**Hand-over after the visit to the pathology equipment dealers**

The customer is a small specialist maker. It sells to hospital and veterinary laboratories through dealers, whose technicians install and repair the machines with ordinary tools and catalogue spares. It wants an automated H&E slide stainer for the bench: the operator loads a basket of slides, picks a program and comes back to stained sections. Volume is 200 a year, and the works cost should stay under 3,500 euros.

What they need:

- 18 stations: warm-air drying at 65 °C on entry, fifteen reagents, a running-water rinse and a place for the finished basket.
- Slides to ISO 8037, 26 × 76 × 1 mm, at least 40 at a time. A wet basket is rated at 1 kg.
- At most 1 litre of reagent a station, wetting at least the lower 45 mm of each slide.
- No more than 15 s in air between any two stations, or sections dry out.
- Reagents (xylene, alcohols, dyes) stay in the machine overnight and must be covered. Spills happen daily and must not reach anything electrical.

Where it stands:

- A bench space 1,600 mm wide and 700 mm deep, hoses not counted, under cupboards 900 mm above the bench. Everything must open within that. The bench takes 150 kg.
- 220 V, 50 Hz, 400 W, through a standard IEC mains lead.
- Tap hose with a G3/4 swivel nut, 1 bar, at least 5 litres a minute. The waste hose has a 25 mm bore and drains by gravity.
- The laboratory's extraction takes an 80 mm hose.

Nothing driven may move while a hand can reach it. The machine must pass IEC 61010-1. Operators wear gloves, and want to see the slides during a run.

**Design reasoning**

**What the brief asks of the machine**

The payload is light: 1 kg, or 10 N. The harder load is a mistake. Reagents are covered overnight, so one day a basket will come down on a cover that was left on. The carrier must stall there without bending anything. The other demands are the 15 s in air, solvents everywhere and a bench only 700 mm deep.

**One row, because the bench is shallow**

A tank for 40 slides or more is about 200 mm long and needs a pitch of 70 mm. On a carousel, 18 × 70 mm makes an inner circle of 200 mm radius. With the tanks outside it, that is 800 mm across, too deep. Two rows of nine would add 200 mm to a machine that is already 606 mm deep with its hood open, and would need a third axis. One row spans 17 × 70 = 1,190 mm between end stations and fits the width. Two axes are enough: a column travels behind the tanks, and an arm reaches over them from it.

**A hook that needs no motor**

A gripper would put a motor, leads and a sensor above xylene. Instead a folded hook with two prongs drops beside the basket's bail, steps 20 mm sideways under it and lifts. The travel axis already provides that step, so the hook costs one piece of 2 mm stainless sheet. The bail is a channel 12 mm wide. The prongs' 60° lips wedge it against the hook's web, which locates the basket and keeps it from swinging. A carried basket passes 5.4 mm above a parked one.

**A lift strong enough to carry and weak enough to stall**

Basket, arm and slider weigh about 1.7 kg, or 17 N. A NEMA 17 stepper turns a Tr8 screw of 4 mm lead. Its driver is set to 0.49 A rms, which gives 0.08 N m at 750 rpm. At an efficiency of 0.52 that is 65 N at 50 mm/s. The motor's full 1.3 A would only make a stall worse.

At the set current the lift stalls at 103 N, or 147 N at the current's crest. On a forgotten lid the hook's two screw heads land on the bail, 48 mm from its ends. Then 147/2 × 48 = 3.5 N m on a section modulus of 22 mm³ gives 160 MPa, against about 210 MPa yield for 304. The heads catch only one of the bail's two flanges, so twist adds to this, as does the arm's own 7 N. Both must be worked out before release, and a stall tested. The screw stands 165 mm behind the hook, so the size 12 guide block sees 147 × 0.165 = 24 N m. A long block of that size takes about 36 N m static. There is no brake. Without power, 17 N turns the screw with 11 N mm, of which friction takes 7 at an efficiency of 0.62. That the motor's detent holds the other 4 is to be confirmed from its data sheet.

**Travel on one rail**

Two rails would need aligning over 1.3 m and cost twice as much. One stainless size 20 rail with two blocks lies against a milled shoulder on an aluminium beam. A stall tries to roll the beam with 147 N × 153 mm = 22 N m. Two dowels 56 mm apart at each end resist that, with 400 N on each even if one end takes it all.

A NEMA 23 stepper drives a 15 mm toothed belt, 100 mm a turn. At 150 rpm its 0.9 N m on a 15.9 mm pitch radius gives 57 N, rated at 55 N. Accelerating about 4.2 kg at 0.5 m/s² takes 2 N, and the rest covers wipers and the cable chain. The belt is set to 45 N a strand, because half of the 79 N peak must not slacken it.

The longest transfer is 3.0 s up, 5.3 s across and 3.0 s down: 11.3 s.

**Tanks and lids are worth press tools**

A year's machines need 3,600 tanks and 3,000 lids. Folded tanks would have welded corners that hold dye. So tanks are drawn from 304 and finish with 14 mm corners. They are deep for those corners, so they take five draws and two anneals. The oven and rinse tanks come from the same tools with a shorter stroke.

One litre stands 103 mm deep, and 47 slides raise it by about 7 mm, which wets 54 mm of each slide. Lids are lifted off by hand before a run. An opener would add a mechanism at fifteen places, and the cost aim rules it out.

**Spills, rinse water and warm air kept apart**

The deck is a pan with turned-up edges and 30 drain holes between the tanks, over a dry tray. Rinse water has its own well and a 25 mm outlet. A float switch in series with the inlet valve shuts it without the processor.

Power decides the heater: 250 W of heat and a 150 W supply make 400 W, but the supply draws only what its loads take. Controller and safety relay take 0.8 A, and the drivers no more than their phase currents of 2.8 and 0.7 A: 4.3 A at 24 V, or 103 W. At an efficiency of 0.85 that is 121 W from the mains and 371 W with the heater, which leaves 29 W for the heater's fan. Room air enters through the left cheek, passes the heater in its own duct and blows up through the entry tank, so solvent vapour is not drawn over the element. That tank is welded into the deck, so nobody can stand a reagent there. Its chamber has a drain in case somebody pours one in, but about 70 ml would stay in the hot tank below its air slots. Its floor needs a hole, which isn't in the model yet.

**A hood that stops the machine**

The hood is clear acrylic, bent hot and annealed, since solvent vapour cracks stressed acrylic. It weighs 6.4 kg, with its centre 183 mm from the hinge line: 11.5 N m. Two one-way torque hinges would hold 14 N m, but a fifth less, a usual tolerance, is 11.2 N m and would let it sink onto a hand. So three hold it, without gas springs: 21 N m, or 16.8 N m with a fifth less. They make the hood shut more stiffly, and whether it stays fully down is to be tried. Two reed switches feed a two-channel safety relay that cuts power to both motor drivers. Vapour leaves through carbon and a fan into an 80 mm spigot. There is no ioniser before the carbon, because its high voltage could light solvent vapour.

**What 200 a year means for the rest**

Case, column shells and brackets are laser-cut and folded, which needs no dedicated tools. With 150 kg allowed, the case can be steel rather than aluminium. Pieces that locate guides and screw are milled from 6061. The bezel and column cap are printed in PA12, because 200 a year would not repay a mould. Rails, motors, drivers, valve and hinges are catalogue parts that a dealer can replace.

**Leads**

The lift's three leads run in an energy chain of 28 mm radius below the column. They are tied at both end links and enter the column from behind, so no cable shows. Supply, drivers, relays and controller stand on one plate in the rear housing, with a splash shield between valve and mains.

**Assembly and service**

Plinth, base and welded basin come first, then end walls, belt and beam. The column is built on the bench and screwed to its blocks. Electrics go in before the rear housing drops over them; front panel, cheeks and hood follow. Behind the rear cover, three hatches reach motor, belt clamp and idler. The carbon cartridge pulls out by hand once the fan plate is off; a bar welded into its duct keeps it from sliding out of reach.

**Check against the brief**

- 18 stations: met. Slides: met, 47. Payload of 1 kg: met, 17 N against 65 N.
- Wetted length with 1 litre: met, 54 mm against 45.
- Time in air: met by calculation, 11.3 s.
- Width 1,408 mm over the switches, depth 606 mm and height about 806 mm with the hood open, against 1,600, 700 and 900: met.
- Mass: estimated at 120 kg empty. Reagents, rinse water and a basket add about 17 kg, which leaves 13 of the bench's 150: to be weighed full.
- 400 W: not yet shown. 371 W leaves 29 W for the heater's fan, and a heater a tenth over its rating would take 25 W of that; to be measured. If it is over, the heater must pause while an axis moves. Air at 65 °C: to be tested.
- Connections for mains lead, tap, waste and extraction hoses: met, by a C14 inlet, a male G3/4 thread and stubs of 25 and 80 mm.
- Water: the valve regulates to 8 litres a minute. Flow at 1 bar and the gravity drain are to be tested.
- Overnight covers: met, a lid on each reagent tank. Spills: pan, tray and shield are provided, to be tested.
- No driven motion within reach: the hood's relay provides it. This and IEC 61010-1 are to be tested.
- Slides in view: partly met, through the clear hood while a basket is in the air; the tanks are steel. Will that do for the operators? Gloves: a raised tank bail leaves 25 mm for the fingers, and so do the hood's handles; to be tried. Handles 11 mm lower would leave 14 mm, too little for a finger. The lids stand 4 mm apart without a grip, so each must get a knob.
- Dealer service: catalogue drives and screwed covers serve it. A repair is still to be tried.
- Cost: not costed. The motorless hook, single rail, hand-lifted lids, folded case and printed bezel serve it.

Weak spots that stay open: a forgotten lid spoils a run, so a sensor must find it first. There are no encoders, so lost steps show only at an axis's end switches; closed-loop motors would cure that. The carbon alone lasts an estimated two or three days, so the extraction hose is needed. There is no emergency button; the red mains switch cuts the drives. Will that do for the buyer? Acrylic near xylene needs a long exposure test, and must give way to glass if it cracks, on stronger hinges, since glass weighs twice as much.

design.py (build123d, millimetres) builds the pieces and their assembly, and ends with product, the parts list, where each made piece names the folder of its shop programs. Its other words: bodies: what moves as one, the first standing still; joins: how the copies of a body hold; joints: a tree, each at 0 in the pose drawn; holds_by: the pair that keeps a setting, or hand, or load; loose: taken away before the rest moves; stops: copies that meet at the end of a range; couples: gears, screws, belts and cables; cables: drawn only; order: each copy with the way it comes from, and how far; show: about six seconds of the product at work; slack: loose by nature, but captive; carries: the load of its use; yearly: how many are made in a year; spec: the ratings, loads, sizes and flows of such a product; drives: what moves each axis; tools: tool points with their payload; unit: two parts of one bought reducer or screw. Part 1 of 4:

FILE: design.py
"""Automated H&E slide stainer: 18 tanks in one row, a travelling column and a lifting hook.

x runs along the row from the middle, y back from the front panel, z up from the bench. Panels are built
about that datum, the column's pieces about the column's middle, and repeated pieces about their own axis.
"""
from collections import Counter
from functools import cache
from itertools import pairwise
from math import acos, asin, atan2, cos, degrees, hypot, radians, sin, tan

from build123d import *


UP, DOWN, LEFT, RIGHT, FRONT, BACK = (0, 0, 1), (0, 0, -1), (-1, 0, 0), (1, 0, 0), (0, -1, 0), (0, 1, 0)
SIDES = (-1, 1)
CUT, FLIP = Mode.SUBTRACT, Rot(180, 0, 0)
PITCH = {3: 0.5, 4: 0.7, 5: 0.8, 6: 1}  # ISO coarse threads
CLEAR = {3: 3.4, 4: 4.5, 5: 5.5, 6: 6.6}  # ISO 273 clearance holes
SINK = {3: (6, 3), 4: (8, 4.3)}  # counterbores for cap screws: diameter, depth
BLIND, STUD_THREAD = {3: 7, 4: 10, 5: 11, 6: 15}, 7.5  # depths of blind threads; M4 for short studs and screws
SEAT_FIT, JOURNAL_FIT, LEAD_IN = 0.01, 0.005, 0.5  # an H7 seat and a g6 axle for rings that slide; a k5 journal; chamfer at a seat's mouth
CLINCH = {3: (4.2, 6.3, 1.5), 4: (5.4, 7.9, 2), 5: (6.4, 8.7, 2)}  # self-clinching nuts: sheet hole, body, height
CLINCH_SHANK = 0.9
STANDOFF_D, WASHER = 4.2, {3: (7, 3.2, 0.5), 4: (9, 4.3, 0.8)}  # ISO 7089: outside, bore, thickness
LOCK_WASHER, DOWEL_D, PIN_D, DOWEL_L, DOWEL_DEEP = (8, 4.3, 0.5), 3, 4, 10, 7  # DIN 6797 A; ISO 2338 m6 pins in H7 holes
DOWEL_FIT, DOWEL_WAY = 0.03, 2  # a pair's second dowel stands in a slot, this much wider and longer than itself
REAM_STOCK, REAM_SHORT = 0.2, 0.5  # a blind reamed hole's pilot is this much narrower and deeper
THIN, SKIN, SHEET, PLATE = 1, 1.5, 2, 3  # sheet gauges; the inner bend radius is one thickness
SEAM = 0.3
EDGE_BREAK, RELIEF_L = 0.3, 10  # the panels' cut edges are brushed; those of a corner relief are shorter than this

# ---- Plinth and base
END, DEPTH, CHEEK_W = 700, 480, 30
BAY = END - CHEEK_W
FOOT_D, FOOT_TIP, FOOT_H, FOOT_STUD = 32, 26, 30, 10
TUBE_W, TUBE_H, TUBE_WALL, TUBE_R = 65, 35, 3, 4.5
PLINTH_FRONT, RAIL_HALF = 28, 667.5
RAIL_Y = (PLINTH_FRONT + TUBE_W / 2, DEPTH - TUBE_W / 2)
TIE_L, TIE_Y = RAIL_Y[1] - RAIL_Y[0] - TUBE_W, sum(RAIL_Y) / 2
FOOT_X, REAR_FOOT_X = RAIL_HALF - TUBE_W / 2, 590
TIE_X = (-FOOT_X, -215, 215, FOOT_X)
RAIL_BOLT_X, RAIL_BOLT_OFF, TIE_BOLT_Y = (-644, -322, 0, 322, 644), -21.5, 310
SLEEVE_D, SLEEVE_WALL, SLEEVE_L, FOOT_BUSH = 8, 1.5, TUBE_H - TUBE_WALL, 12
SILL_SCREW_X, SILL_SCREW_Y, HOUSING_PIN_X = (-520, -260, 0, 260, 520), 464.5, (-500, 0, 500)
BASE_Z, BASE_T, BASE_INSET = FOOT_H + TUBE_H, 4, 4
FLOOR = BASE_Z + BASE_T

# ---- Case
SKIRT, FRONT_TOP, CHEEK_TOP, SLOPE_Y = BASE_Z - SKIN, 205, 398, 335
CHEEK_OUTLINE = [(0, SKIRT), (DEPTH, SKIRT), (DEPTH, CHEEK_TOP), (SLOPE_Y, CHEEK_TOP), (0, FRONT_TOP)]
WALL_OUT, WALL_FLANGE, FLANGE_X = BAY + PLATE, 26, 687
LEDGE, LEDGE_LIP, FRONT_FLANGE, FRONT_HEM = 30, 11, 24, 18
HOUSING_Y, HOUSING_TOP, HOUSING_HALF, REAR = 358, 410, BAY - 0.8, DEPTH - SKIN
HOUSING_FLANGE, HOUSING_FOOT, HOUSING_END, SILL_TOP, COVER_LAP = 25, 20, 36, 150, 20
VENT_X, VENT_Z, VENT_D, VENT_PITCH, VENT_COUNT = -238, 344, 4, 6, 9
PIPE_GATE = (551, 122)  # corner of the housing left open for the pipes
HATCH_X, HATCH_Z, HATCH, HATCH_WAY, HATCH_STUDS = (-595, -380, 610), 187.5, (105, 116), (90, 85), 101  # motor, saddle, idler
GROMMET_X, GROMMET_Z, GROMMET_HOLE, GROMMET_BORE = (70, 130), 104, 25, 19
LOUVRE_X, LOUVRE_Z, LOUVRE, LOUVRE_PITCH, LOUVRE_COUNT = 200, (185, 330), (45, 4), 14, 30
INTAKE_PITCH, INTAKE_COUNT, WALL_GROMMET_AT, SWITCH_WAY = 8, 10, (378, 275), (84, 44)
SWITCH_Y, SWITCH_Z, SWITCH_HOLE, SWITCH_FACE = (402, 444), 329, (22, 30), (31, 33)
SLOT_LEDGE, SLOT_LEDGE_Z, LEDGE_SCREW_AT = (6, 20), 233, (662, 249)  # the bar on the housing, behind the column's slot
LEDGE_BACK_X, LEDGE_BACK_Z = 220, 238
LABEL_T, MAP_AT, MAP_SIZE, TAG_SIZE, TAG_RISE = 0.3, (387, 346), (274, 49), (84, 47), 4

# ---- Stations, counted from the left: heated entry tank, end tank, fifteen reagents, rinse
STATIONS, STATION_PITCH, FIRST_STATION, TANK_Y = 18, 70, -585, 148
STATION_X = [FIRST_STATION + k * STATION_PITCH for k in range(STATIONS)]
OVEN_X, RINSE_X, LID_X = STATION_X[0], STATION_X[-1], STATION_X[2:-1]
TANK, RIM_Z, TANK_R, TANK_FOOT_R, RIM, RIM_R = (54, 193), 212, 14, 8, 3.5, 2
BEARER, BEARER_X, BEARER_Y = (20, 6), (-540, -170, 170, 540), (16, 284)
TANK_Z, WELL_Z = FLOOR + BEARER[1] + SKIN, 104  # floors of the basin and of the rinse well
TANK_H, RINSE_H = RIM_Z - TANK_Z, RIM_Z - WELL_Z  # 1000 ml stand 32 under the rim, and 21 under it with a full basket in
OVERFLOW, OVERFLOW_DROP = (90, 8), 20  # a slot in each long wall: the rinse stands 20 to 14 under the rim, above any reagent
WEEP_D, WEEP_Z = 3, 10  # the weep hole empties the rinse tank in five minutes
LID, LID_H, LID_R, LID_EDGE_R, RIVET_GRID, RIVET_D, RIVET_PLAY = (65, 203), 8, 8, 3, (20, 100), 3, 0.1
STRAP_Z, STRAP_LEG, STRAP_DROP, STRAP_RIVET_D, STRAP_RIVET_AT = 2, (20, 30), 13, 2, (60, 5)  # heights down from the lid's top
PAD_T = 5
DECK_TOP, DECK_PLAY, DECK_GAP = 199, 0.75, 1.5  # the deck is a pan: the gap between its turned-up edges and the case is sealed
DECK_HALF, DECK_Y, DECK_BACK = BAY - DECK_GAP, (LEDGE + DECK_GAP, 261), 220  # its rear edge rises behind the rail cover's face
DECK_DRAIN_D, DECK_DRAIN_Y, DECK_STUD_Y, DECK_STUD_HOLE, SEALANT_TOP = 12, 91, 38, 6, FRONT_TOP - 0.5
WIRE_D, WIRE_R, WIRE_HOLE, WIRE_Z, WIRE_REACH = 3, 6, 3.4, 205, 34  # a tank's bail: raised, it leaves 25 over the rim for the fingers
WIRE_HALF, WIRE_TIP, WIRE_CLIP = TANK[1] / 2 + WIRE_R, TANK[1] / 2 - WIRE_R, (9.7, 2.92, 1.3)
WIRE_TILT = degrees(asin((WIRE_Z - DECK_TOP - WIRE_D / 2) / WIRE_REACH))  # folded, it lies on the deck between two tanks
BASIN_Y, BASIN_HALF, BASIN_TOP, WELL_X = (47, 249), BAY - 1, DECK_TOP - SKIN, RINSE_X - STATION_PITCH / 2
OVEN_WALL_X, BULKHEAD_X, WELL_END_X = OVEN_X - 38.5, (OVEN_X + 37, WELL_X - SKIN), BASIN_HALF - 3  # left faces

# ---- Drying oven: room air is heated outside the basin and blown up through the entry tank
HEATER, HEATER_BOLTS, HEATER_Z, HEATER_MOUTH = (60, 45), 50, 152, 52
OVEN_PLAY, OVEN_DRAIN_D, OVEN_DRAIN_END, OVEN_DRAIN_WAY = 0.2, 14, 45, 20  # 0.7 l stand below the heater's mouth, and 0.09 l/s run off through a hose stub
HEATER_DUCT, HEATER_DUCT_END = 70, -WALL_OUT - 2
AIR_SLOT, AIR_SLOT_PITCH, AIR_SLOTS, AIR_SLOT_Z = (44, 12), 52, 3, 16
PROBE_X, PROBE_TIP, LAGGING = OVEN_X - 32, (3, 36), (196, 110, 5)

# ---- Rinse water
SUMP_X, SUMP_D, CUP_H, CUP_FLOOR = 647, 34, 34, 2
DRAIN_D, DRAIN_Z, DRAIN_Y, PIPE_WALL = 25, 85, (TANK_Y + 9, DEPTH + 25), 1  # stub for 25 mm hose; 8 l/min stand about 10 deep in the well
SOCKET_D, SPIGOT_D, SPIGOT_L, SPIGOT_BORE, SPIGOT_NECK = 22, 14, 11, 7, 10
SPIGOT_TOP, SPIGOT_BORE_TOP, JET_D, JET_Z = 10, 7.5, 5.5, 4.5
SEAL_BORE, SEAL_CORD, SEAL_DROP, GROOVE_D, GROOVE_W = 11, 1.5, 6, 11.6, 2
FEED_D, FEED_Z, FEED_Y, FEED_R, FEED_ANGLE = 10, 78, (TANK_Y + 4.5, 335, 430), 20, 45
VALVE_Z, VALVE_BOLTS, VALVE_FLANGE, VALVE_NOSE, VALVE_THREAD = 106, 45, (56, 36, 4), 20, (26.44, 12)  # male G3/4 (ISO 228) for the tap hose's nut
VALVE_COIL, COIL_Y = 46, 452
SHIELD_X, SHIELD_TOP, SHIELD_Y, SHIELD_FOOT, SHIELD_FOOT_Y = 553, 126, (HOUSING_Y + 2.5, REAR - 2.5), 18, (382, 450)
LEAK_AT, LEAK_SLOT, COIL_GROMMET = (578, 388), (50, 8), (8, 4)
FLOAT_Z = 140

# ---- Travel axis
COLUMN_X, TRAVEL_END, OVERRUN, FLAG_W = 173, 609, 2, 20  # each limit switch trips OVERRUN short of its buffer
BEAM_Y, BEAM_Z, SEAT_Y = (291.5, 311.5), (174, 244), 310
BEAM_BOLT_Y, BEAM_BOLTS, BEAM_PIN, BEAM_PIN_SPAN, BEAM_PIN_IN, BEAM_PIN_DEEP = 301, 30, (5, 16), 56, 10, 12  # two dowels at each end keep it from rolling
X_RAIL, X_RAIL_Z, X_RAIL_PITCH, X_RAIL_HOLES, X_RAIL_GRIP = (1330, 20, 15.5), 203, 60, 22, 7  # size 20 profile rail
X_BLOCK, X_BLOCK_OFF, X_BLOCK_BOLTS = (50, 42, 28), 28, 32
BELT_Y, BELT_Z, BELT_W, BELT_BACK, BELT_PITCH, TEETH = 304, 160, 15, 1.75, 5, 20  # HTD 5M
PULLEY_D, PULLEY_FLANGE, PULLEY_W, SET_SCREW_L = 30.7, 36, 17, 8
MOTOR_X, BELT_CENTRES = -636, 1295
IDLER_X = MOTOR_X + BELT_CENTRES
BRACKET_Z, BRACKET_W, BRACKET_TOP, BRACKET_REACH, BRACKET_BOLTS = 147, 62, 172, 64, 42  # the belt pulls 13 from the motor's face
IDLER_SHELF_Z, IDLER_TOP, IDLER_REACH, IDLER_WAY, JACK_Z, TENSION = 122, 149, 26, (40, 23), 141, (-5, 2)  # the jack screw sets 45 N a strand
NEMA23, NEMA23_L, NEMA23_BOLTS, NEMA23_PILOT, SHAFT_D, SHAFT_L, SHAFT_FLAT = 57, 56, 47.14, 38.1, 8, 21, 0.5
NEMA23_FLANGE, NEMA23_HOLE, NEMA23_NOTCH, SQUARE_NUT = 5, 5.1, 10, (8, 8, 4)
IDLER_BORE, IDLER_SLEEVE, AXLE_FOOT, AXLE_SHOULDER, CLIP = 8, (12.5, 14), 16, 11.5, (7.6, 10.8, 0.8)  # DIN 471 circlip 8 x 0.8
IDLER_Z = BELT_Z - IDLER_SLEEVE[1] / 2
CLAMP_X, CLAMP, CLAMP_BOLTS, CLAMP_TEETH, TOOTH_SLOT, JAW_CHANNEL = 19, (22, 5, 34), (12, 26), 4, (3, 19, 2.2), (15.5, 1.5)
BELT_FACE = BELT_Y + PULLEY_D / 2
BUFFER_D, BUFFER_H, LEAD_WAY = 10, 8, 6
SENSOR, SENSOR_FOOT, SENSOR_BOLTS, X_SENSOR_X, X_SENSOR_Z = (7, 13.4, 15), (24, 3), 17, TRAVEL_END - OVERRUN + FLAG_W / 2, 232.5
CHAIN_Y, CHAIN_Z, CHAIN_R, CHAIN_ROOM, LINK, LINK_BOLTS = 345, 77, 28, 15, (30, 21, 13), 14
CHAIN_LEAD_D, CHAIN_LANES = 3.4, (-5, 0, 5)  # three leads take 10.2 of the chain's 15, and bend at 8 diameters
COMB_X, COMB_TOOTH, TIE_BAND, CHAIN_TIE_X = (12, 26), (3, 2), (2.5, 0.8), (22.5, 19, 22.5)  # each lead is tied to a tooth of each end link
TRAY_X, TRAY_Y, TRAY_H = (-640, 20), (331, 357.5), 14
REST_X, REST_Y, REST_TOP = (180, 380), (320, 335, 356), 124
CABLE_CLIP, CLIP_X, CLIP_LANE_Y, RISER_X, MAINS_CLIP_X = (15, 42, 18), (-400, -100, 420), 305, 555, (-600, -330, -30, 330)
RAIL_COVER_Y, RAIL_COVER_TOP, RAIL_COVER_FOOT, CORNER, CORNER_H, CORNER_BOLT = (254, 335), 247, FRONT_TOP + 1, 34, 20, (15, 11)

# ---- Column and lift
COLUMN_W, COLUMN_Y, COLUMN_Z, COLUMN_SEAM, SLOT_W, SLOT_TOP = 92, (286, 348), (250, 491), 310, 17, 484
CAP, CAP_WALL, CAP_ROOF, CAP_CHAMFER, SLIT_Y, SLIT_W, BACK_SCREW_Z = (94, 64, 24), 1.8, 2.8, 5, 319, 1.2, (277, 376, 475)
SIDE_T, SIDE_Y, SIDE_TOP = 4, (289, 346), 503
SPINE_HALF = COLUMN_W / 2 - THIN - SIDE_T
SPINE_Y, SPINE_Z, SADDLE_TOP, NOTCH, HEEL_NOTCH = (SEAT_Y + X_BLOCK[2], 346), (145, 490), 226, (29, 263), (31, 163)
RISING_X, LEAD_CLAMP, LEAD_CLAMP_X = (40, 43.5, 47), (10, 1.5), (27, 32, 38)  # the leads behind the spine; their clamp's heel, screw and jaw
SADDLE_HALF = X_BLOCK_OFF + X_BLOCK[0] / 2
LIFT_RANGE, LIFT_OVERRUN, FLAG_H = (-154, 11), 1, 16
LOW, HIGH = -150, 7  # where the hook passes 3 under a bail, and where it carries: each can be taught 3 further before its switch trips
SCREW_X, SCREW_Y, SCREW_D, SCREW_LEAD, NUT, NUT_FLANGE, NUT_PCD = -18.5, 313, 8, 4, (10.2, 10), (22, 3.5), 16  # Tr8x4
Z_RAIL, Z_RAIL_Z, Z_RAIL_PITCH, Z_RAIL_HOLES = (211, 12, 8), 363.5, 25, 8  # MGN12
Z_BLOCK, Z_BLOCK_BOLTS, Z_BLOCK_THREAD, Z_SENSOR_X = (45.4, 27, 13), 20, 3.5, 28
SLIDER_X, SLIDER_Y, SLIDER_Z = (-30, 20), (295, SPINE_Y[0] - Z_BLOCK[2]), (419, 451)
SLIDER_MID, SLIDER_LIP = sum(SLIDER_Z) / 2, 2
Z_SENSOR_Z = [SLIDER_MID + end + s * (FLAG_H / 2 - LIFT_OVERRUN) for s, end in zip(SIDES, LIFT_RANGE)]
SHELF_T, SHELF_BOLT_X, SHELF_DOWEL_X, RAIL_DOWEL_SPAN, Z_BUFFER_X, CABLE_WAY = 8, (-24, 20), (-13, 9), 175, 11, 29
FOOT_PLATE_Z = SLIDER_Z[0] + LIFT_RANGE[0] - BUFFER_H - SHELF_T
MOTOR_PLATE_Z = SLIDER_Z[1] + LIFT_RANGE[1] + BUFFER_H
NEMA17, NEMA17_L, NEMA17_BOLTS, NEMA17_PILOT, NEMA17_THREAD, FOOT_BEARING = 42, 34, 31, 22, 4.5, (5, 16, 5)  # 625
FOOT_FLOAT = 1  # the motor's bearings locate the screw; the 625 slides this far in its seat
ARM_W, ARM_Y, ARM_Z, ARM_R = 36, (85, 284), (465, 483), 3
TONGUE_W, TONGUE_FOOT, TONGUE_Y, TONGUE_HEAD = 14, 404, (240, 281, 291), (461, 472)  # 100 N on the arm's tip: 90 MPa in the neck
HOOK_X, HOOK_W, HOOK_Z, HOOK_WEB, HOOK_FLANGE, HOOK_BOLTS = -8, 108, 408, 428, 21, (4, 74)
PRONG_W, PRONG_X, PRONG_LIP, LIP_ANGLE = 13, 5.5, 7, 60

# ---- Basket for 47 slides of 26 x 76 (ISO 8037)
SLIDES, SLIDE_PITCH, SLIDE_ROOM, SLIDE_SLOT, SLOT_MOUTH, SLOT_TAPER, SLOT_FLOOR = 47, 3.5, 26.6, 1.5, 2.5, (6, 14), 2
BASKET, COMB_W, COMB_H = (34, 172, 90), 7, 35
EAR_Z, EAR_ROOT, EAR_SPAN, UPRIGHT = 82, 50, 64, (18, 14)  # the tapered end plates centre it in a tank, and their ears hang it on the rim
BASKET_Z = RIM_Z - EAR_Z
BAIL_W, BAIL_H, BAIL_Z = -2 * (HOOK_X + SHEET), 7, 138  # a slide clears the combs 26 under the bail; carried, the basket passes 5 over a parked one
# Each prong's lip wedges the bail's flat side against the hook's web, this far above the prong: so the basket is located, and can't swing
BAIL_FLOAT = (2 * THIN + (BAIL_W / 2 - 2 * THIN - PRONG_X + SHEET * tan(radians(LIP_ANGLE / 2))) * sin(radians(LIP_ANGLE))) / cos(radians(LIP_ANGLE)) - 2 * THIN
HOOK_GAP = BASKET_Z + BAIL_Z - BAIL_FLOAT - (HOOK_Z + SHEET + LOW)  # the hook's rise before it takes the basket's weight

# ---- Hood, drawn shut about its hinge line
KNUCKLE_R, LEAF, LEAF_BOLTS, HINGE_X, HINGE_Y = 5.5, (100, 25, 2.5), (35, 16), (-322, 0, 322), 374
HINGE_Z = HOUSING_TOP + KNUCKLE_R
HOOD_HALF, HOOD_T, HOOD_R, HOOD_RISE, HOOD_REACH, HOOD_LEAN, HOOD_HEM = 665, 4, 10, 119, 311, 7, 3
BATTEN_T, BATTEN_H, HINGE_STRIP, HOOD_HOLE = 5, 80, (110, 25), 5  # they spread the hinges' torque: under 5 MPa in the acrylic
HOOD_DROP = HINGE_Z - FRONT_TOP - HOOD_T * sin(radians(HOOD_LEAN))
HOOD_EDGE = (-HOOD_REACH - (HOOD_RISE + HOOD_DROP) * tan(radians(HOOD_LEAN)), -HOOD_DROP)
HOOD_SIDE_HEEL, HOOD_SIDE_TOE = (-19, -42), -328
ROOF_EDGE = (REAR - 2 * SHEET - HINGE_Y, -KNUCKLE_R - 2 * SHEET)  # centre of the housing's bend that the open hood lies on
HOOD_OPEN = 180 - degrees(atan2(*ROOF_EDGE[::-1]) + acos((KNUCKLE_R - 2 * SHEET) / hypot(*ROOF_EDGE)))
REED_AT, REED, MAGNET = ((46, 216), (76, 233)), (8, 18), (6, 3)  # a hood switch for each channel of the safety relay
HANDLE_X, HANDLE_SPAN, HANDLE_D, HANDLE_H, HANDLE_R, HANDLE_SET = 316, 96, 6, 28, 9, 52  # 25 under the bow for gloved fingers

# ---- Screen pod
POD_X, POD_TOP, POD_TILT, BEZEL, BEZEL_WALL = 364, 197, 28, (240, 135, 20), 2.5
WINDOW, WINDOW_RISE, WINDOW_BEVEL, WEDGE_W, WEDGE_TOP = (155, 87), 5, (5, 1.7), 216, 178
SCREEN_BOARD, SCREEN_BOLTS, SCREEN_DEEP, SCREEN_CABLE_Z, TAPPING_PILOT = (190, 105), (178, 94), 10.5, 124, 2.3

# ---- Electrics and fume unit
PANEL_X, PANEL_Y, PANEL_TOP, PANEL_ARCH, PANEL_FOOT = (-170, 525), 386, 305, (-20, 485, 130), 50
UNIT_Z, DRIVER_X, GUARD_X, BOARD_X, SUPPLY_X, RELAY_X, TERMINAL_AT = 245, (-95, 20), 97, 200, 380, 495, (440, 160)
DRIVERS, DRIVER_BOLTS, DRIVER_THREADS, DRIVER_PLUG_X = ((118, 75.5, 34), (86, 55, 21)), (112, 79), (4, 3), (25, 18)  # travel, lift
GUARD, GUARD_BOLTS, GUARD_POLES, GUARD_ROW = (45, 90, 34), 82, (6, 7), 28  # the safety relay, with two rows of terminals
SUPPLY, SUPPLY_BOLTS = (159, 97, 30), 78
RELAY, RELAY_BOLTS, TERMINAL, TERMINAL_BOLTS = (45, 58, 28), 47.6, (86, 22, 17), 76
BOARD, BOARD_BOLTS, STANDOFF_L = (140, 80, 1.6), (130, 70), 8
PLUG_ROW = 32  # the controller's sockets stand in two rows, this far from its middle
PLUGS = {**{name: (x, -PLUG_ROW) for name, x in zip(("lift top", "lift bottom", "travel left", "thermistor", "travel right", "float", "screen", "valve"), range(49, -50, -14))},
         **{name: (x, PLUG_ROW) for name, x in zip(("travel driver", "lift driver", "relay", "supply"), range(9, -50, -18))}, "fan": (45, PLUG_ROW), "hood": (58, 6)}
PLUG_PITCH = {"PH": 2, "XH": 2.5, "VH": 3.96}  # JST series
SOCKETS = {  # series and poles: only sockets with the same pin-out take the same plug; a pair of wires takes the outer poles
    "supply": ("VH", 2), "thermistor": ("PH", 2), "hood": ("PH", 3), "float": ("PH", 4), "screen": ("XH", 5),
    **dict.fromkeys(("valve", "fan", "relay"), ("XH", 2)), **dict.fromkeys(("travel driver", "lift driver"), ("XH", 4)),
    **dict.fromkeys(("lift top", "lift bottom", "travel left", "travel right"), ("XH", 3))}
INLET_X, INLET_Z, INLET_HOLE, INLET_BOLTS, EARTH_X = 400, 106, (32, 28), 44, (330, 355)  # IEC 60320 C14
DUCT, DUCT_END, FILTER_L, FILTER_STOP, FAN, FAN_BOLTS, FAN_PLATE = 80, 442.5, 50, (44, 6), (80, 25), 71.5, (124, 90)
EXHAUST_D, EXHAUST_L = 80, 30  # for 80 mm hose to the laboratory's extraction: the cartridge alone takes the vapour of two or three days
FILTER_GRIP, FINGER_WAY = 12, (112, 30)  # the cartridge stands out of its duct, with room for a finger at each side
FILTER_Y, FAN_HOLE = DUCT_END + FILTER_GRIP - FILTER_L, 4.3


def spot(x, y, z, way):
    """A place whose z axis looks along way: for a screw, the way its head looks."""
    return Plane((x, y, z), x_dir=BACK if way[0] else RIGHT, z_dir=way).location


def grid(pitch_a, pitch_b):
    return [(a * pitch_a / 2, b * pitch_b / 2) for a in SIDES for b in SIDES]


def row(count, pitch):
    return [(k - (count - 1) / 2) * pitch for k in range(count)]


def moved(place, spots):
    return [place * s for s in spots]


def sunk(spots, deep):
    return [s * Pos(0, 0, -deep) for s in spots]


def behind(spots, grip):
    """The seats of the nuts for these screws."""
    return [s * FLIP for s in sunk(spots, grip)]


def on_panel(x, z, rise=0):
    return Plane((x, PANEL_Y + rise, z), x_dir=LEFT, z_dir=BACK).location


def upright(x, y, z):
    """On a front face, such as the spine's or the rail beam's, with x along the lift."""
    return Plane((x, y, z), x_dir=UP, z_dir=FRONT).location


# ---- Where the sub-assemblies stand
COLUMN = Pos(COLUMN_X, 0, 0)
HINGE_LINE = Pos(0, HINGE_Y, HINGE_Z)
HOOD = HINGE_LINE * Rot(-HOOD_OPEN, 0, 0)
HOOD_FACE = Pos(0, *HOOD_EDGE) * Rot(90 - HOOD_LEAN, 0, 0)
POD = Pos(POD_X, -SEAM, POD_TOP) * Rot(90 - POD_TILT, 0, 0) * Pos(0, -BEZEL[1] / 2, BEZEL[2])
OVEN, HEATER_SEAT, PROBE = Pos(OVEN_X, TANK_Y, WELL_Z), spot(OVEN_WALL_X, TANK_Y, HEATER_Z, LEFT), spot(PROBE_X, BASIN_Y[1] + SKIN, HEATER_Z, BACK)
OVEN_DRAIN = Pos(OVEN_X, TANK_Y, TANK_Z)
TANK_BAILS = [Pos(x, TANK_Y, WIRE_Z) * Rot(0, WIRE_TILT, 0) for x in STATION_X[1:-1]]
BAIL_CLIPS = [p * spot(0, s * (TANK[1] / 2 - THIN - SEAM), 0, (0, -s, 0)) for p in TANK_BAILS for s in SIDES]
DECK_DRAINS = [Pos(x + STATION_PITCH / 2, TANK_Y + s * DECK_DRAIN_Y, DECK_TOP) for x in STATION_X[1:-2] for s in SIDES]
DECK_STUDS = [spot(x, DECK_STUD_Y, BASIN_TOP, DOWN) for x in row(5, 250)]
X_MOTOR, X_PULLEY = Pos(MOTOR_X, BELT_Y, BRACKET_Z), Pos(MOTOR_X, BELT_Y, BELT_Z)
IDLER = Pos(IDLER_X, BELT_Y, IDLER_Z)
Z_MOTOR = Pos(SCREW_X, SCREW_Y, MOTOR_PLATE_Z + SHELF_T)
FOOT_SEAT = Pos(SCREW_X, SCREW_Y, FOOT_PLATE_Z + SHELF_T - FOOT_BEARING[2])
FUME = spot(VENT_X, DEPTH, VENT_Z, BACK)
RINSE, SUMP = Pos(RINSE_X, TANK_Y, WELL_Z), Pos(SUMP_X, TANK_Y, WELL_Z)
IN_RINSE = Pos(RINSE_X, TANK_Y, BASKET_Z)
FEET = [Pos(s * x, y, FOOT_H) for s in SIDES for x, y in zip((FOOT_X, REAR_FOOT_X), RAIL_Y)]
CORNERS = [Plane((s * BAY, RAIL_COVER_Y[0] + SKIN, RAIL_COVER_TOP - SKIN), x_dir=BACK if s > 0 else DOWN, z_dir=(-s, 0, 0)).location for s in SIDES]
X_SENSORS = [spot(s * X_SENSOR_X, SEAT_Y, X_SENSOR_Z, BACK) for s in SIDES]
Z_SENSORS = [upright(Z_SENSOR_X, SPINE_Y[0], z) for z in Z_SENSOR_Z]
X_BUFFERS = [spot(s * BAY, sum(SPINE_Y) / 2, X_RAIL_Z, (-s, 0, 0)) for s in SIDES]
Z_BUFFERS = [spot(Z_BUFFER_X, SCREW_Y, FOOT_PLATE_Z + SHELF_T, UP), spot(Z_BUFFER_X, SCREW_Y, MOTOR_PLATE_Z, DOWN)]
LINKS = [spot(0, CHAIN_Y, CHAIN_Z - LINK[2] / 2, UP), spot(0, CHAIN_Y, CHAIN_Z + 2 * CHAIN_R + LINK[2] / 2, DOWN)]
CHAIN_TIES = [Pos(x, y, 0) for x, y in zip(CHAIN_TIE_X, CHAIN_LANES)]
HANDLES = [HOOD_FACE * Pos(s * HANDLE_X, HANDLE_SET, 0) for s in SIDES]
GROMMETS = [spot(x, HOUSING_Y, GROMMET_Z, FRONT) for x in GROMMET_X]
SCREEN_GROMMET, VALVE_GROMMET = spot(POD_X, 0, SCREEN_CABLE_Z, FRONT), spot(SHIELD_X - SKIN, COIL_Y, VALVE_Z, LEFT)
WALL_GROMMETS = [spot(s * WALL_OUT, *WALL_GROMMET_AT, (s, 0, 0)) for s in SIDES]
HOOD_SWITCHES, MAGNETS_AT = [spot(BAY, y, z, LEFT) for y, z in REED_AT], [(y - HINGE_Y, z - HINGE_Z) for y, z in REED_AT]
SWITCHES = [spot(END + LABEL_T, y, SWITCH_Z, RIGHT) for y in SWITCH_Y]
HATCHES = [spot(x, HOUSING_Y + SHEET, HATCH_Z, BACK) for x in HATCH_X]
CABLE_CLIPS = {"Base plate-1": [spot(x, CLIP_LANE_Y, FLOOR, UP) for x in CLIP_X], "Rail beam-1": [upright(s * RISER_X, BEAM_Y[0], BEAM_Z[0] + 10) for s in SIDES],
               "Rear housing-1": [spot(x, HOUSING_Y + SHEET, WALL_GROMMET_AT[1], BACK) for x in MAINS_CLIP_X]}
CLIP_HOSTS = [host for host, places in CABLE_CLIPS.items() for _ in places]

# ---- Dowels, at their free ends
HOUSING_PINS = [spot(x, HOUSING_Y + 12, BASE_Z + DOWEL_L, UP) for x in HOUSING_PIN_X]
FOOT_DOWELS, MOTOR_DOWELS = ([spot(x, SPINE_Y[0] - DOWEL_L / 2, z + SHELF_T / 2, FRONT) for x in SHELF_DOWEL_X] for z in (FOOT_PLATE_Z, MOTOR_PLATE_Z))
RAIL_DOWELS = [spot((Z_RAIL[1] + DOWEL_D) / 2, SPINE_Y[1] - DOWEL_L, Z_RAIL_Z + s * RAIL_DOWEL_SPAN / 2, FRONT) for s in SIDES]
DOWELS = FOOT_DOWELS + MOTOR_DOWELS + RAIL_DOWELS
BEAM_PINS = [spot(s * (BAY + BEAM_PIN[1] - BEAM_PIN_IN), BEAM_BOLT_Y, sum(BEAM_Z) / 2 + dz, (s, 0, 0)) for s in SIDES for dz in row(2, BEAM_PIN_SPAN)]

# ---- Screws: each list places the screws and drills both pieces that they join
PLINTH_SCREWS = [spot(x, y + RAIL_BOLT_OFF, FOOT_H, DOWN) for y in RAIL_Y for x in RAIL_BOLT_X] + [spot(x, TIE_BOLT_Y, FOOT_H, DOWN) for x in TIE_X]
WALL_SCREWS = [spot(s * FLANGE_X, y, FLOOR + PLATE, UP) for s in SIDES for y in (70, 220, 410)]
CHEEK_SCREWS = [spot(s * FLANGE_X, y, SKIRT, DOWN) for s in SIDES for y in (30, 260, 450)]
CHEEK_BACK_SCREWS = [spot(s * FLANGE_X, DEPTH, z, BACK) for s in SIDES for z in (110, 370)]
FRONT_SCREWS = [spot(s * x, 11, SKIRT, DOWN) for s in SIDES for x in (160, 607)]
FRONT_END_SCREWS = [spot(s * WALL_OUT, 14, z, (s, 0, 0)) for s in SIDES for z in (100, 175)]
HOUSING_END_SCREWS = [spot(s * WALL_OUT, y, 384, (s, 0, 0)) for s in SIDES for y in (385, 450)]
SILL_SCREWS = [spot(x, SILL_SCREW_Y, FLOOR + SHEET, UP) for x in SILL_SCREW_X]
COVER_SCREWS = [spot(x, DEPTH, z, BACK) for x in row(5, 320) for z in (SILL_TOP - COVER_LAP / 2, HOUSING_TOP - 15)]
SHIELD_SCREWS = [spot(SHIELD_X - SHIELD_FOOT + 7, y, FLOOR + SKIN, UP) for y in (SHIELD_FOOT_Y[0] + 10, SHIELD_FOOT_Y[1] - 10)]
BEARER_HOLES = [spot(0, y, BEARER[1], UP) for y in (BEARER_Y[0] + 7, BEARER_Y[1] - 7)]
BEARER_SCREWS = [s for x in BEARER_X for s in moved(Pos(x, 0, FLOOR), BEARER_HOLES)]
LEDGE_SCREWS = [spot(s * LEDGE_SCREW_AT[0], HOUSING_Y - SLOT_LEDGE[0], LEDGE_SCREW_AT[1], FRONT) for s in SIDES]
LEDGE_BACK_SCREWS = [spot(s * LEDGE_BACK_X, HOUSING_Y + SHEET, LEDGE_BACK_Z, BACK) for s in SIDES]
HEATER_HOLES = [Pos(a, b, HEATER[1]) for a, b in grid(HEATER_BOLTS, HEATER_BOLTS)]
HEATER_SCREWS = moved(HEATER_SEAT, HEATER_HOLES)
BEAM_SCREWS = [spot(s * WALL_OUT, BEAM_BOLT_Y, sum(BEAM_Z) / 2 + dz, (s, 0, 0)) for s in SIDES for dz in row(2, BEAM_BOLTS)]
X_RAIL_SCREWS = [spot(x, SEAT_Y + X_RAIL_GRIP, X_RAIL_Z, BACK) for x in row(X_RAIL_HOLES, X_RAIL_PITCH)]
BRACKET_SCREWS = [spot(-WALL_OUT, BELT_Y + s * BRACKET_BOLTS / 2, BRACKET_TOP - 8, LEFT) for s in SIDES]
IDLER_BRACKET_SCREWS = [spot(WALL_OUT + PLATE, BELT_Y + s * BRACKET_BOLTS / 2, JACK_Z, RIGHT) for s in SIDES]
X_MOTOR_SCREWS = [X_MOTOR * Pos(a, b, PLATE) for a, b in grid(NEMA23_BOLTS, NEMA23_BOLTS)]
PULLEY_LOCKS = [spot(0, SHAFT_FLAT - SHAFT_D / 2 - SET_SCREW_L, 0, FRONT), spot(SHAFT_D / 2 + SET_SCREW_L, 0, 0, RIGHT)]
AXLE_SCREW, JACK_SCREW = spot(IDLER_X, BELT_Y, IDLER_SHELF_Z, DOWN), spot(WALL_OUT + PLATE, BELT_Y, JACK_Z, RIGHT)
SENSOR_HOLES = [Pos(s * SENSOR_BOLTS / 2, 0, SENSOR_FOOT[1]) for s in SIDES]
X_SENSOR_SCREWS = [s for p in X_SENSORS for s in moved(p, SENSOR_HOLES)]
Z_SENSOR_SCREWS = [s for p in Z_SENSORS for s in moved(p, SENSOR_HOLES)]
CORNER_HOLES = [spot(a, b, -PLATE, DOWN) for a, b in ((13, 26), (26, 13))]
CORNER_TOP_HOLES = [spot(CORNER_BOLT[0], -SKIN, CORNER_BOLT[1], FRONT), spot(-SKIN, *CORNER_BOLT, LEFT)]
CORNER_SCREWS = [s for p in CORNERS for s in moved(p, CORNER_HOLES)]
RAIL_COVER_SCREWS = [s for p in CORNERS for s in moved(p, CORNER_TOP_HOLES)]
TRAY_SCREWS = [spot(x, CHAIN_Y, FLOOR + SKIN, UP) for x in (TRAY_X[0] + 8, -430)]
REST_SCREWS = [spot(x, REST_Y[0] + 6, FLOOR + SKIN, UP) for x in (REST_X[0] + 20, REST_X[1] - 20)]
LINK_HOLES = [Pos(s * LINK_BOLTS / 2, 0, SKIN) for s in SIDES]
FIXED_LINK_SCREWS, MOVING_LINK_SCREWS = (moved(p, LINK_HOLES) for p in LINKS)
X_BLOCK_SCREWS = [spot(a, SPINE_Y[1], X_RAIL_Z + b, BACK) for a, b in grid(2 * X_BLOCK_OFF, X_BLOCK_BOLTS)]
CLAMP_SCREWS = [spot(CLAMP_X + a, SPINE_Y[0], BELT_Z + b, BACK) for a, b in grid(*CLAMP_BOLTS)]
JAW_SCREWS = [spot(CLAMP_X, SPINE_Y[1], BELT_Z + s * 5, BACK) for s in SIDES]
HANGER_SCREWS = [spot(x, SPINE_Y[0] - SKIN, SPINE_Z[0] + 13, FRONT) for x in (-26, -13)]
LEAD_CLAMP_SCREW = spot(LEAD_CLAMP_X[1], SPINE_Y[1] + LEAD_CLAMP[1], X_RAIL_Z, BACK)
X_FLAG_SCREWS = [spot(s * 5, SPINE_Y[0] - THIN, X_SENSOR_Z + 7.5, FRONT) for s in SIDES]
Z_RAIL_SCREWS = [spot(0, SPINE_Y[0] - 3.5, Z_RAIL_Z + z, FRONT) for z in row(Z_RAIL_HOLES, Z_RAIL_PITCH)]
FOOT_PLATE_SCREWS, MOTOR_PLATE_SCREWS = ([spot(x, SPINE_Y[1], z + SHELF_T / 2, BACK) for x in SHELF_BOLT_X] for z in (FOOT_PLATE_Z, MOTOR_PLATE_Z))
Z_MOTOR_SCREWS = [spot(SCREW_X + a, SCREW_Y + b, MOTOR_PLATE_Z, DOWN) for a, b in grid(NEMA17_BOLTS, NEMA17_BOLTS)]
NUT_HOLES = [(0, s * NUT_PCD / 2) for s in SIDES]
NUT_SCREWS = [spot(SCREW_X + a, SCREW_Y + b, SLIDER_Z[0], DOWN) for a, b in NUT_HOLES]
Z_BLOCK_SCREWS = [spot(a, SLIDER_Y[0], SLIDER_MID + b, FRONT) for a, b in grid(Z_BLOCK_BOLTS, Z_BLOCK_BOLTS)]
TONGUE_SCREWS = [spot(0, TONGUE_Y[1], SLIDER_MID + s * 10, FRONT) for s in SIDES]
Z_FLAG_SCREWS = [spot(SLIDER_X[1] + THIN, SLIDER_Y[0] + 6, SLIDER_MID + s * 4, RIGHT) for s in SIDES]
ARM_SCREWS = [spot(0, y, TONGUE_HEAD[0], DOWN) for y in (TONGUE_Y[0] + 7, TONGUE_Y[1] - 9)]
HOOK_SCREWS = [spot(HOOK_BOLTS[0], TANK_Y + s * HOOK_BOLTS[1] / 2, ARM_Z[0] - SHEET, DOWN) for s in SIDES]
SIDE_SCREWS = [spot(s * COLUMN_W / 2, sum(SPINE_Y) / 2, z, (s, 0, 0)) for s in SIDES for z in (297, 478)]
FACE_SCREWS = [spot(s * COLUMN_W / 2, 297, z, (s, 0, 0)) for s in SIDES for z in (297, 478)]
BACK_SCREWS = [spot(s * COLUMN_W / 2, SLIT_Y, z, (s, 0, 0)) for s in SIDES for z in BACK_SCREW_Z]
CAP_SCREWS = [spot(s * CAP[0] / 2, 325, COLUMN_Z[1] + 5, (s, 0, 0)) for s in SIDES]
LEAF_HOLES = [(k * LEAF_BOLTS[0], LEAF_BOLTS[1]) for k in (-1, 0, 1)]
HINGE_SCREWS = [spot(x + a, HINGE_Y + b, HOUSING_TOP + LEAF[2], UP) for x in HINGE_X for a, b in LEAF_HOLES]
HOOD_SCREWS = [spot(x + a, LEAF[2] - KNUCKLE_R, b, BACK) for x in HINGE_X for a, b in LEAF_HOLES]
HOOD_NUTS = behind(HOOD_SCREWS, LEAF[2] + HOOD_T + BATTEN_T + SHEET)
HINGE_STRIPS = [spot(x, -KNUCKLE_R - HOOD_T - BATTEN_T, LEAF_BOLTS[1], FRONT) for x in HINGE_X]
HANDLE_SCREWS = [p * spot(s * HANDLE_SPAN / 2, 0, -HOOD_T, DOWN) for p in HANDLES for s in SIDES]
SCREEN_SCREWS = [spot(a, WINDOW_RISE + b, -SCREEN_DEEP - BOARD[2], DOWN) for a, b in grid(*SCREEN_BOLTS)]
BEZEL_CHIN_SCREWS = [spot(s * 80, -BEZEL[1] / 2, -12, FRONT) for s in SIDES]
BEZEL_BACK_SCREWS = [spot(s * 113, 35, -BEZEL[2], DOWN) for s in SIDES]
POD_SCREWS = [spot(POD_X + s * 90, SKIN, z, BACK) for s in SIDES for z in (96, 156)]
PANEL_SCREWS = [spot(x, PANEL_Y + PANEL_FOOT - 9, FLOOR + SHEET, UP) for x in (PANEL_X[0] + 10, PANEL_ARCH[0] - 10, PANEL_ARCH[1] + 10, PANEL_X[1] - 10)]
X_DRIVER_SCREWS, Z_DRIVER_SCREWS = ([on_panel(x + s * bolts / 2, UNIT_Z, 3) for s in SIDES] for x, bolts in zip(DRIVER_X, DRIVER_BOLTS))
GUARD_SCREWS = [on_panel(GUARD_X, UNIT_Z + s * GUARD_BOLTS / 2, 3) for s in SIDES]
SUPPLY_SCREWS = [spot(SUPPLY_X + s * SUPPLY_BOLTS / 2, PANEL_Y - SHEET, UNIT_Z, FRONT) for s in SIDES]
RELAY_SCREWS = [on_panel(RELAY_X, UNIT_Z + s * RELAY_BOLTS / 2, 3) for s in SIDES]
TERMINAL_SCREWS = [on_panel(TERMINAL_AT[0] + s * TERMINAL_BOLTS / 2, TERMINAL_AT[1], 7) for s in SIDES]
BOARD_HOLES = grid(*BOARD_BOLTS) + [(0, s * 19) for s in SIDES]
STANDOFFS = [on_panel(BOARD_X + a, UNIT_Z + b, -SHEET) for a, b in BOARD_HOLES]
INLET_SCREWS = [spot(INLET_X + s * INLET_BOLTS / 2, REAR + 3, INLET_Z, BACK) for s in SIDES]
VALVE_SCREWS = [spot(RINSE_X + s * VALVE_BOLTS / 2, REAR, VALVE_Z, BACK) for s in SIDES]
EARTH_POINTS = {  # on each sheet's hidden face; the inlet's earth has a stud on the sill to itself
    "Base plate": spot(300, 430, FLOOR, UP), "Rear housing": spot(270, HOUSING_Y + SHEET, 104, BACK), "Rear cover": spot(300, REAR, 240, FRONT),
    "Left wall": spot(-WALL_OUT, 440, 230, LEFT), "Right wall": spot(WALL_OUT, 440, 230, RIGHT),
    "Rear sill": spot(EARTH_X[0], REAR - SHEET, INLET_Z, FRONT), "Inlet": spot(EARTH_X[1], REAR - SHEET, INLET_Z, FRONT), "Basin": spot(180, BASIN_Y[1] + SKIN, 135, BACK),
    "Left cheek": spot(SKIN - END, 400, 190, RIGHT), "Right cheek": spot(END - SKIN, 400, 190, LEFT)}
CLINCHED_STUDS = {"Base plate": BASE_T, "Rear housing": SHEET, "Rear cover": SKIN, "Left wall": PLATE, "Right wall": PLATE}  # with the sheet's thickness
WELDED_STUDS = {"Rear sill": "Rear sill-1", "Inlet": "Rear sill-1", "Basin": "Basin-1", "Left cheek": "Left cheek-1", "Right cheek": "Right cheek-1"}
STUD_L, STUD_COLLAR = 16, (5.5, 1)  # ISO 13918 PT M4
EARTH_SEATS = [place * Pos(0, 0, STUD_COLLAR[1] * (host in WELDED_STUDS)) for host, place in EARTH_POINTS.items()]
HATCH_HOLES = [Pos(0, s * HATCH_STUDS / 2, SKIN) for s in SIDES]
HATCH_NUTS = [s for p in HATCHES for s in moved(p, HATCH_HOLES)]
FAN_SCREWS = [FUME * Pos(a, b, SKIN) for a, b in grid(FAN_BOLTS, FAN_BOLTS)]
FAN_PLATE_SCREWS = [FUME * Pos(a, b, SKIN) for a, b in grid(FAN_PLATE[0] - 16, 60)]
CORNER_NUTS = behind(CORNER_HOLES, PLATE + SHEET) + behind(CORNER_TOP_HOLES, SKIN + SHEET)
LINK_NUTS = behind(MOVING_LINK_SCREWS, 2 * SKIN)

# No thread is tapped in sheet that is thinner than the screw. name: (thread, the nuts' seats, the sheet or the left and the right one)
CLINCH_NUTS = {
    "Wall nut": (4, behind(CHEEK_BACK_SCREWS, SKIN + PLATE) + behind(X_BUFFERS, PLATE), ("Left wall-1", "Right wall-1")),
    "Front nut": (4, behind(FRONT_END_SCREWS, PLATE + SKIN), ("Front panel-1",)),
    "Housing nut": (4, behind(HOUSING_END_SCREWS, PLATE + SHEET) + behind(COVER_SCREWS[1::2], SKIN + SHEET), ("Rear housing-1",)),
    "Sill nut": (4, behind(COVER_SCREWS[::2], SKIN + SHEET), ("Rear sill-1",)),
    "Inlet nut": (3, behind(INLET_SCREWS, 3 + SHEET), ("Rear sill-1",)),
    "Cover nut": (4, behind(FAN_PLATE_SCREWS, 2 * SKIN), ("Rear cover-1",)),
    "Ledge nut": (3, behind(LEDGE_SCREWS, SLOT_LEDGE[0] + SHEET), ("Rear housing-1",)),
    "Probe nut": (4, behind([PROBE], SKIN), ("Basin-1",)),
    "Heater nut": (4, behind(HEATER_SCREWS, HEATER[1] + SKIN), ("Oven wall-1",)),
    "Hinge nut": (4, behind(HINGE_SCREWS, LEAF[2] + SHEET), ("Rear housing-1",)),
    "Bracket nut": (5, behind(BRACKET_SCREWS + IDLER_BRACKET_SCREWS, 2 * PLATE), ("Motor bracket-1", "Right wall-1")),
    "Corner nut": (4, [s for p in CORNERS for s in moved(p, CORNER_NUTS)], ("Cover corner-1", "Cover corner-2")),
    "Hanger nut": (3, moved(COLUMN, LINK_NUTS), ("Chain hanger-1",)),
    "Unit nut": (4, behind(X_DRIVER_SCREWS + GUARD_SCREWS + RELAY_SCREWS, 3 + SHEET) + behind(TERMINAL_SCREWS, 7 + SHEET), ("Mounting plate-1",)),
    "Driver nut": (3, behind(Z_DRIVER_SCREWS, 3 + SHEET), ("Mounting plate-1",)),
    "Pod nut": (4, behind(POD_SCREWS, 2 * SKIN), ("Pod-1",)),
    "Chin nut": (3, moved(POD, behind(BEZEL_CHIN_SCREWS, BEZEL_WALL + SKIN)), ("Pod-1",)),
}

# ---- Features that many pieces share
def block(xs, ys, zs, mode=Mode.ADD):
    with Locations((min(xs), min(ys), min(zs))):
        Box(*(abs(b - a) for a, b in (xs, ys, zs)), align=Align.MIN, mode=mode)


def about(size, middle=0):
    return middle - size / 2, middle + size / 2


def bore(spots, d, deep, mode=CUT):
    """Holes (or pegs) that run in from each spot."""
    with Locations(*spots):
        Cylinder(d / 2, deep, align=(Align.CENTER, Align.CENTER, Align.MAX), mode=mode)


def blind_thread(spots, m, deep=None):
    """Threads to that depth, in holes drilled three pitches further."""
    deep = deep or BLIND[m]
    bore(spots, m, deep)
    bore(spots, m - PITCH[m], deep + 3 * PITCH[m])


def counterbore(spots, m, deep):
    bore(spots, CLEAR[m], deep)
    bore(spots, *SINK[m])


def dowel_seats(spots, d, deep):
    """A reamed hole for the first dowel, and for the second a slot that points at the first: so their distance may scatter."""
    first, second = spots
    bore([first], d, deep)
    bore([first], d - REAM_STOCK, deep + REAM_SHORT)
    slots(Plane(second.position, second.position - first.position, Plane(second).z_dir).location, (d + DOWEL_WAY, d + DOWEL_FIT), 0, 1, deep)


def seat(place, d, deep):
    """A fitting bore with its lead-in."""
    bore([place], d, deep)
    with Locations(place):
        Cone(d / 2, d / 2 + LEAD_IN, LEAD_IN, align=(Align.CENTER, Align.CENTER, Align.MAX), mode=CUT)


def outline(plane, corners, radii=()):
    """A polygon; radii pairs a corner's number with its rounding."""
    with BuildSketch(plane) as sketch:
        Polygon(*corners, align=None)
        for k, r in radii:
            fillet(sketch.vertices().sort_by_distance(corners[k])[0], r)
    return sketch.sketch


def rounded(place, w, h, r):
    with BuildSketch(Plane(place)) as sketch:
        RectangleRounded(w, h, r)
    return sketch.sketch


def window(place, w, h, r, deep):
    extrude(rounded(place, w, h, r), -deep, mode=CUT)


def slots(place, size, pitch, count, deep, rotation=0):
    """A row of round-ended slots that run in from a place."""
    with BuildSketch(Plane(place)) as sketch:
        with GridLocations(pitch, 0, count, 1):
            SlotOverall(*size, rotation=rotation)
    extrude(sketch.sketch, -deep, mode=CUT)


def turned(profile, mode=Mode.ADD):
    """Revolves (radius, z) corners about the z axis."""
    revolve(outline(Plane.XZ, profile), Axis.Z, mode=mode)


def folded(plane, line, t, r=None):
    """The section of a folded sheet that lies to the left of the line."""
    line, r = [Vector(p) for p in line], r or t
    ways = [(b - a).normalized() for a, b in pairwise(line)]
    lefts = [Vector(-w.Y, w.X) for w in ways]
    back = [p + (m + n) * (t / (1 + m.dot(n))) for p, m, n in zip(line, [lefts[0], *lefts], [*lefts, lefts[-1]])]
    radii = []
    for k, (a, b) in enumerate(pairwise(ways), 1):
        outer = a.cross(b).Z > 0
        radii += [(k, r + t * outer), (-k - 1, r + t * (not outer))]
    return outline(plane, line + back[::-1], radii)


def fold_along_x(line, t, xs, r=None):
    extrude(folded(Plane.YZ.offset(xs[0]), line, t, r), xs[1] - xs[0], RIGHT)


def fold_along_y(line, t, ys):
    extrude(folded(Plane.XZ.offset(-ys[0]), line, t), ys[1] - ys[0], BACK)


def fold_along_z(line, t, zs):
    extrude(folded(Plane.XY.offset(zs[0]), line, t), zs[1] - zs[0], UP)


def flange(a, b, inward, up, high, t, ears=(0, 0)):
    """A square flange whose outer corner runs from a to b; ears lengthen it past the bend to close a corner."""
    a, b = Vector(a), Vector(b)
    along, normal = (b - a).normalized(), Vector(inward).cross(Vector(up))
    extrude(folded(Plane(a, inward, normal), [(0, high), (0, 0), (3 * t, 0)], t), (b - a).length, along)
    if any(ears):
        leg = outline(Plane(a - along * ears[0], inward, normal), [(0, 2 * t), (t, 2 * t), (t, high), (0, high)])
        extrude(leg, (b - a).length + sum(ears), along)


def break_edges(panel, t, relief=RELIEF_L):
    """Brushed edges: a finished panel's outline, slots and windows, on both faces. Screw holes and corner reliefs stay square."""
    faces = [f for f in panel.faces() if 2 * f.area > t * sum(e.length for e in f.edges())]
    rims = Counter(e for f in faces for e in f.edges())
    windows = {e for f in faces for w in f.inner_wires() for e in w.edges()}
    chamfer([e for e in rims if rims[e] == 1 and not e.is_closed and (e in windows or e.length > relief)], EDGE_BREAK)


def box_tube(place, w, h, wall, r, length):
    extrude(rounded(place, w, h, r), length)
    extrude(rounded(place, w - 2 * wall, h - 2 * wall, r - wall), length, mode=CUT)


def drawn_form(size, corner_r, foot_r, zs, lip_r=0):
    """One side of a drawn cup: a rounded plug that hangs from a plate."""
    with BuildPart() as form:
        extrude(rounded(Pos(0, 0, zs[0]), *size, corner_r), zs[1] - zs[0])
        fillet(form.faces().sort_by(Axis.Z)[0].edges(), foot_r)
        if lip_r:
            extrude(rounded(Pos(0, 0, zs[1]), *grown(size, 20), corner_r + 20), 20)
            fillet(form.faces().filter_by(Axis.Z).sort_by(Axis.Z)[1].inner_wires()[0].edges(), lip_r)
    return form.part


def grown(size, by):
    return size[0] + 2 * by, size[1] + 2 * by


def on_side(side, spots):
    return [s for s in spots if s.position.X * side >= 0]


def clinch_holes(name, t, side=0):
    m, seats, _ = CLINCH_NUTS[name]
    bore(on_side(side, seats), CLINCH[m][0], t)


def earth_hole(host):
    bore([EARTH_POINTS[host]], 4, CLINCHED_STUDS[host])


# ---- Plinth and case
RAIL_HOLES, TIE_HOLES = [Pos(x, RAIL_BOLT_OFF, TUBE_H) for x in RAIL_BOLT_X], [Pos(0, TIE_BOLT_Y - TIE_Y, TUBE_H)]
SILL_RELIEF = [Pos(s.position.X, s.position.Y - RAIL_Y[1], TUBE_H) for s in SILL_SCREWS + PANEL_SCREWS + SHIELD_SCREWS[1:]]  # room for the screws' tips


def sleeved_holes(spots):
    bore(spots, CLEAR[4], TUBE_H)
    bore(spots, SLEEVE_D + 0.2, TUBE_WALL)


def plinth_rail(foot_x, relief=()):
    with BuildPart() as part:
        box_tube(spot(-RAIL_HALF, 0, TUBE_H / 2, RIGHT), TUBE_W, TUBE_H, TUBE_WALL, TUBE_R, 2 * RAIL_HALF)
        sleeved_holes(RAIL_HOLES)
        bore([spot(s * foot_x, 0, 0, DOWN) for s in SIDES], FOOT_BUSH + 0.1, TUBE_WALL)
        if relief:
            bore(relief, CLEAR[6], TUBE_WALL)
    return part.part


def make_front_rail():
    return plinth_rail(FOOT_X)


def make_rear_rail():
    return plinth_rail(REAR_FOOT_X, SILL_RELIEF)


def make_plinth_tie():
    with BuildPart() as part:
        box_tube(spot(0, -TIE_L / 2, TUBE_H / 2, BACK), TUBE_W, TUBE_H, TUBE_WALL, TUBE_R, TIE_L)
        sleeved_holes(TIE_HOLES)
    return part.part


def make_sleeve():  # keeps a plinth screw from crushing the tube
    with BuildPart() as part:
        with BuildSketch():
            Circle(SLEEVE_D / 2)
            Circle(SLEEVE_D / 2 - SLEEVE_WALL, mode=CUT)
        extrude(amount=SLEEVE_L)
    return part.part


def make_plinth_cap():
    with BuildPart() as part:
        extrude(rounded(Pos(), TUBE_W, TUBE_H, TUBE_R), SHEET)
    return part.part


def make_base_plate():
    with BuildPart() as part:
        extrude(rounded(Pos(0, DEPTH / 2, BASE_Z), 2 * (END - BASE_INSET), DEPTH - 2 * BASE_INSET, BASE_T), BASE_T)
        bore(PLINTH_SCREWS + WALL_SCREWS, 4, TUBE_H + BASE_T)
        bore(CHEEK_SCREWS + FRONT_SCREWS + SHIELD_SCREWS + SILL_SCREWS + BEARER_SCREWS + PANEL_SCREWS, 4, 3 * BASE_T)
        bore(TRAY_SCREWS + REST_SCREWS + FIXED_LINK_SCREWS, 3, 2 * BASE_T)
        bore(HOUSING_PINS, PIN_D, DOWEL_L)
        slots(Pos(*LEAK_AT, FLOOR), LEAK_SLOT, 0, 1, BASE_T)  # a leak at the valve runs out here
        bore([OVEN_DRAIN], OVEN_DRAIN_WAY, TANK_Z - BASE_Z)
        earth_hole("Base plate")
    return part.part


def end_wall(side, finished):
    """The inner face of a cheek: it carries the beam and ties the panels together."""
    x, outward, bend = side * BAY, (side, 0, 0), 2 * PLATE
    with BuildPart() as part:
        with BuildSketch(Plane.YZ.offset(x)):
            Polygon(*CHEEK_OUTLINE, align=None)
            offset(amount=-SKIN - SEAM, kind=Kind.INTERSECTION)
            with Locations((REAR - bend, FLOOR + bend)):
                Rectangle(DEPTH, CHEEK_TOP, align=(Align.MAX, Align.MIN), mode=Mode.INTERSECT)
        extrude(amount=PLATE, dir=outward)
        flange((x, 2 * BASE_INSET, FLOOR), (x, REAR - bend - PLATE, FLOOR), UP, outward, WALL_FLANGE, PLATE)
        flange((x, REAR, FLOOR + bend + PLATE), (x, REAR, CHEEK_TOP - bend), FRONT, outward, WALL_FLANGE, PLATE)
        bore(on_side(side, CHEEK_SCREWS + BRACKET_SCREWS), CLEAR[5], 10)
        bore(on_side(side, WALL_SCREWS + FRONT_END_SCREWS + HOUSING_END_SCREWS + CORNER_SCREWS), CLEAR[4], PLATE)
        bore(on_side(side, BEAM_SCREWS), CLEAR[6], PLATE)
        clinch_holes("Wall nut", PLATE, side)
        bore(on_side(side, WALL_GROMMETS), GROMMET_HOLE, PLATE)
        earth_hole("Right wall" if side > 0 else "Left wall")
        if side < 0:  # way for the heater's duct
            window(spot(-WALL_OUT, TANK_Y, HEATER_Z, LEFT), HEATER_DUCT + 2, HEATER_DUCT + 2, 5, PLATE)
        else:  # ways for the switches' leads, the idler, its shelf and its jack screw; the hood switches
            window(spot(WALL_OUT, sum(SWITCH_Y) / 2, SWITCH_Z, RIGHT), *SWITCH_WAY, 6, PLATE)
            window(spot(WALL_OUT, BELT_Y, IDLER_TOP + IDLER_WAY[1] / 2, RIGHT), *IDLER_WAY, 3, PLATE)
            window(spot(WALL_OUT, BELT_Y, IDLER_SHELF_Z + PLATE, RIGHT), BRACKET_W + 2, 2 * PLATE + 2, 1.5, PLATE)
            bore([JACK_SCREW], CLEAR[5], 2 * PLATE)
            bore(HOOD_SWITCHES, REED[0] + 0.3, PLATE)
            clinch_holes("Bracket nut", PLATE, side)
        if finished:
            break_edges(part, PLATE)
            dowel_seats(on_side(side, BEAM_PINS), *BEAM_PIN)
    return part.part


def make_left_wall(finished=True):
    return end_wall(-1, finished)


def make_right_wall(finished=True):
    return end_wall(1, finished)
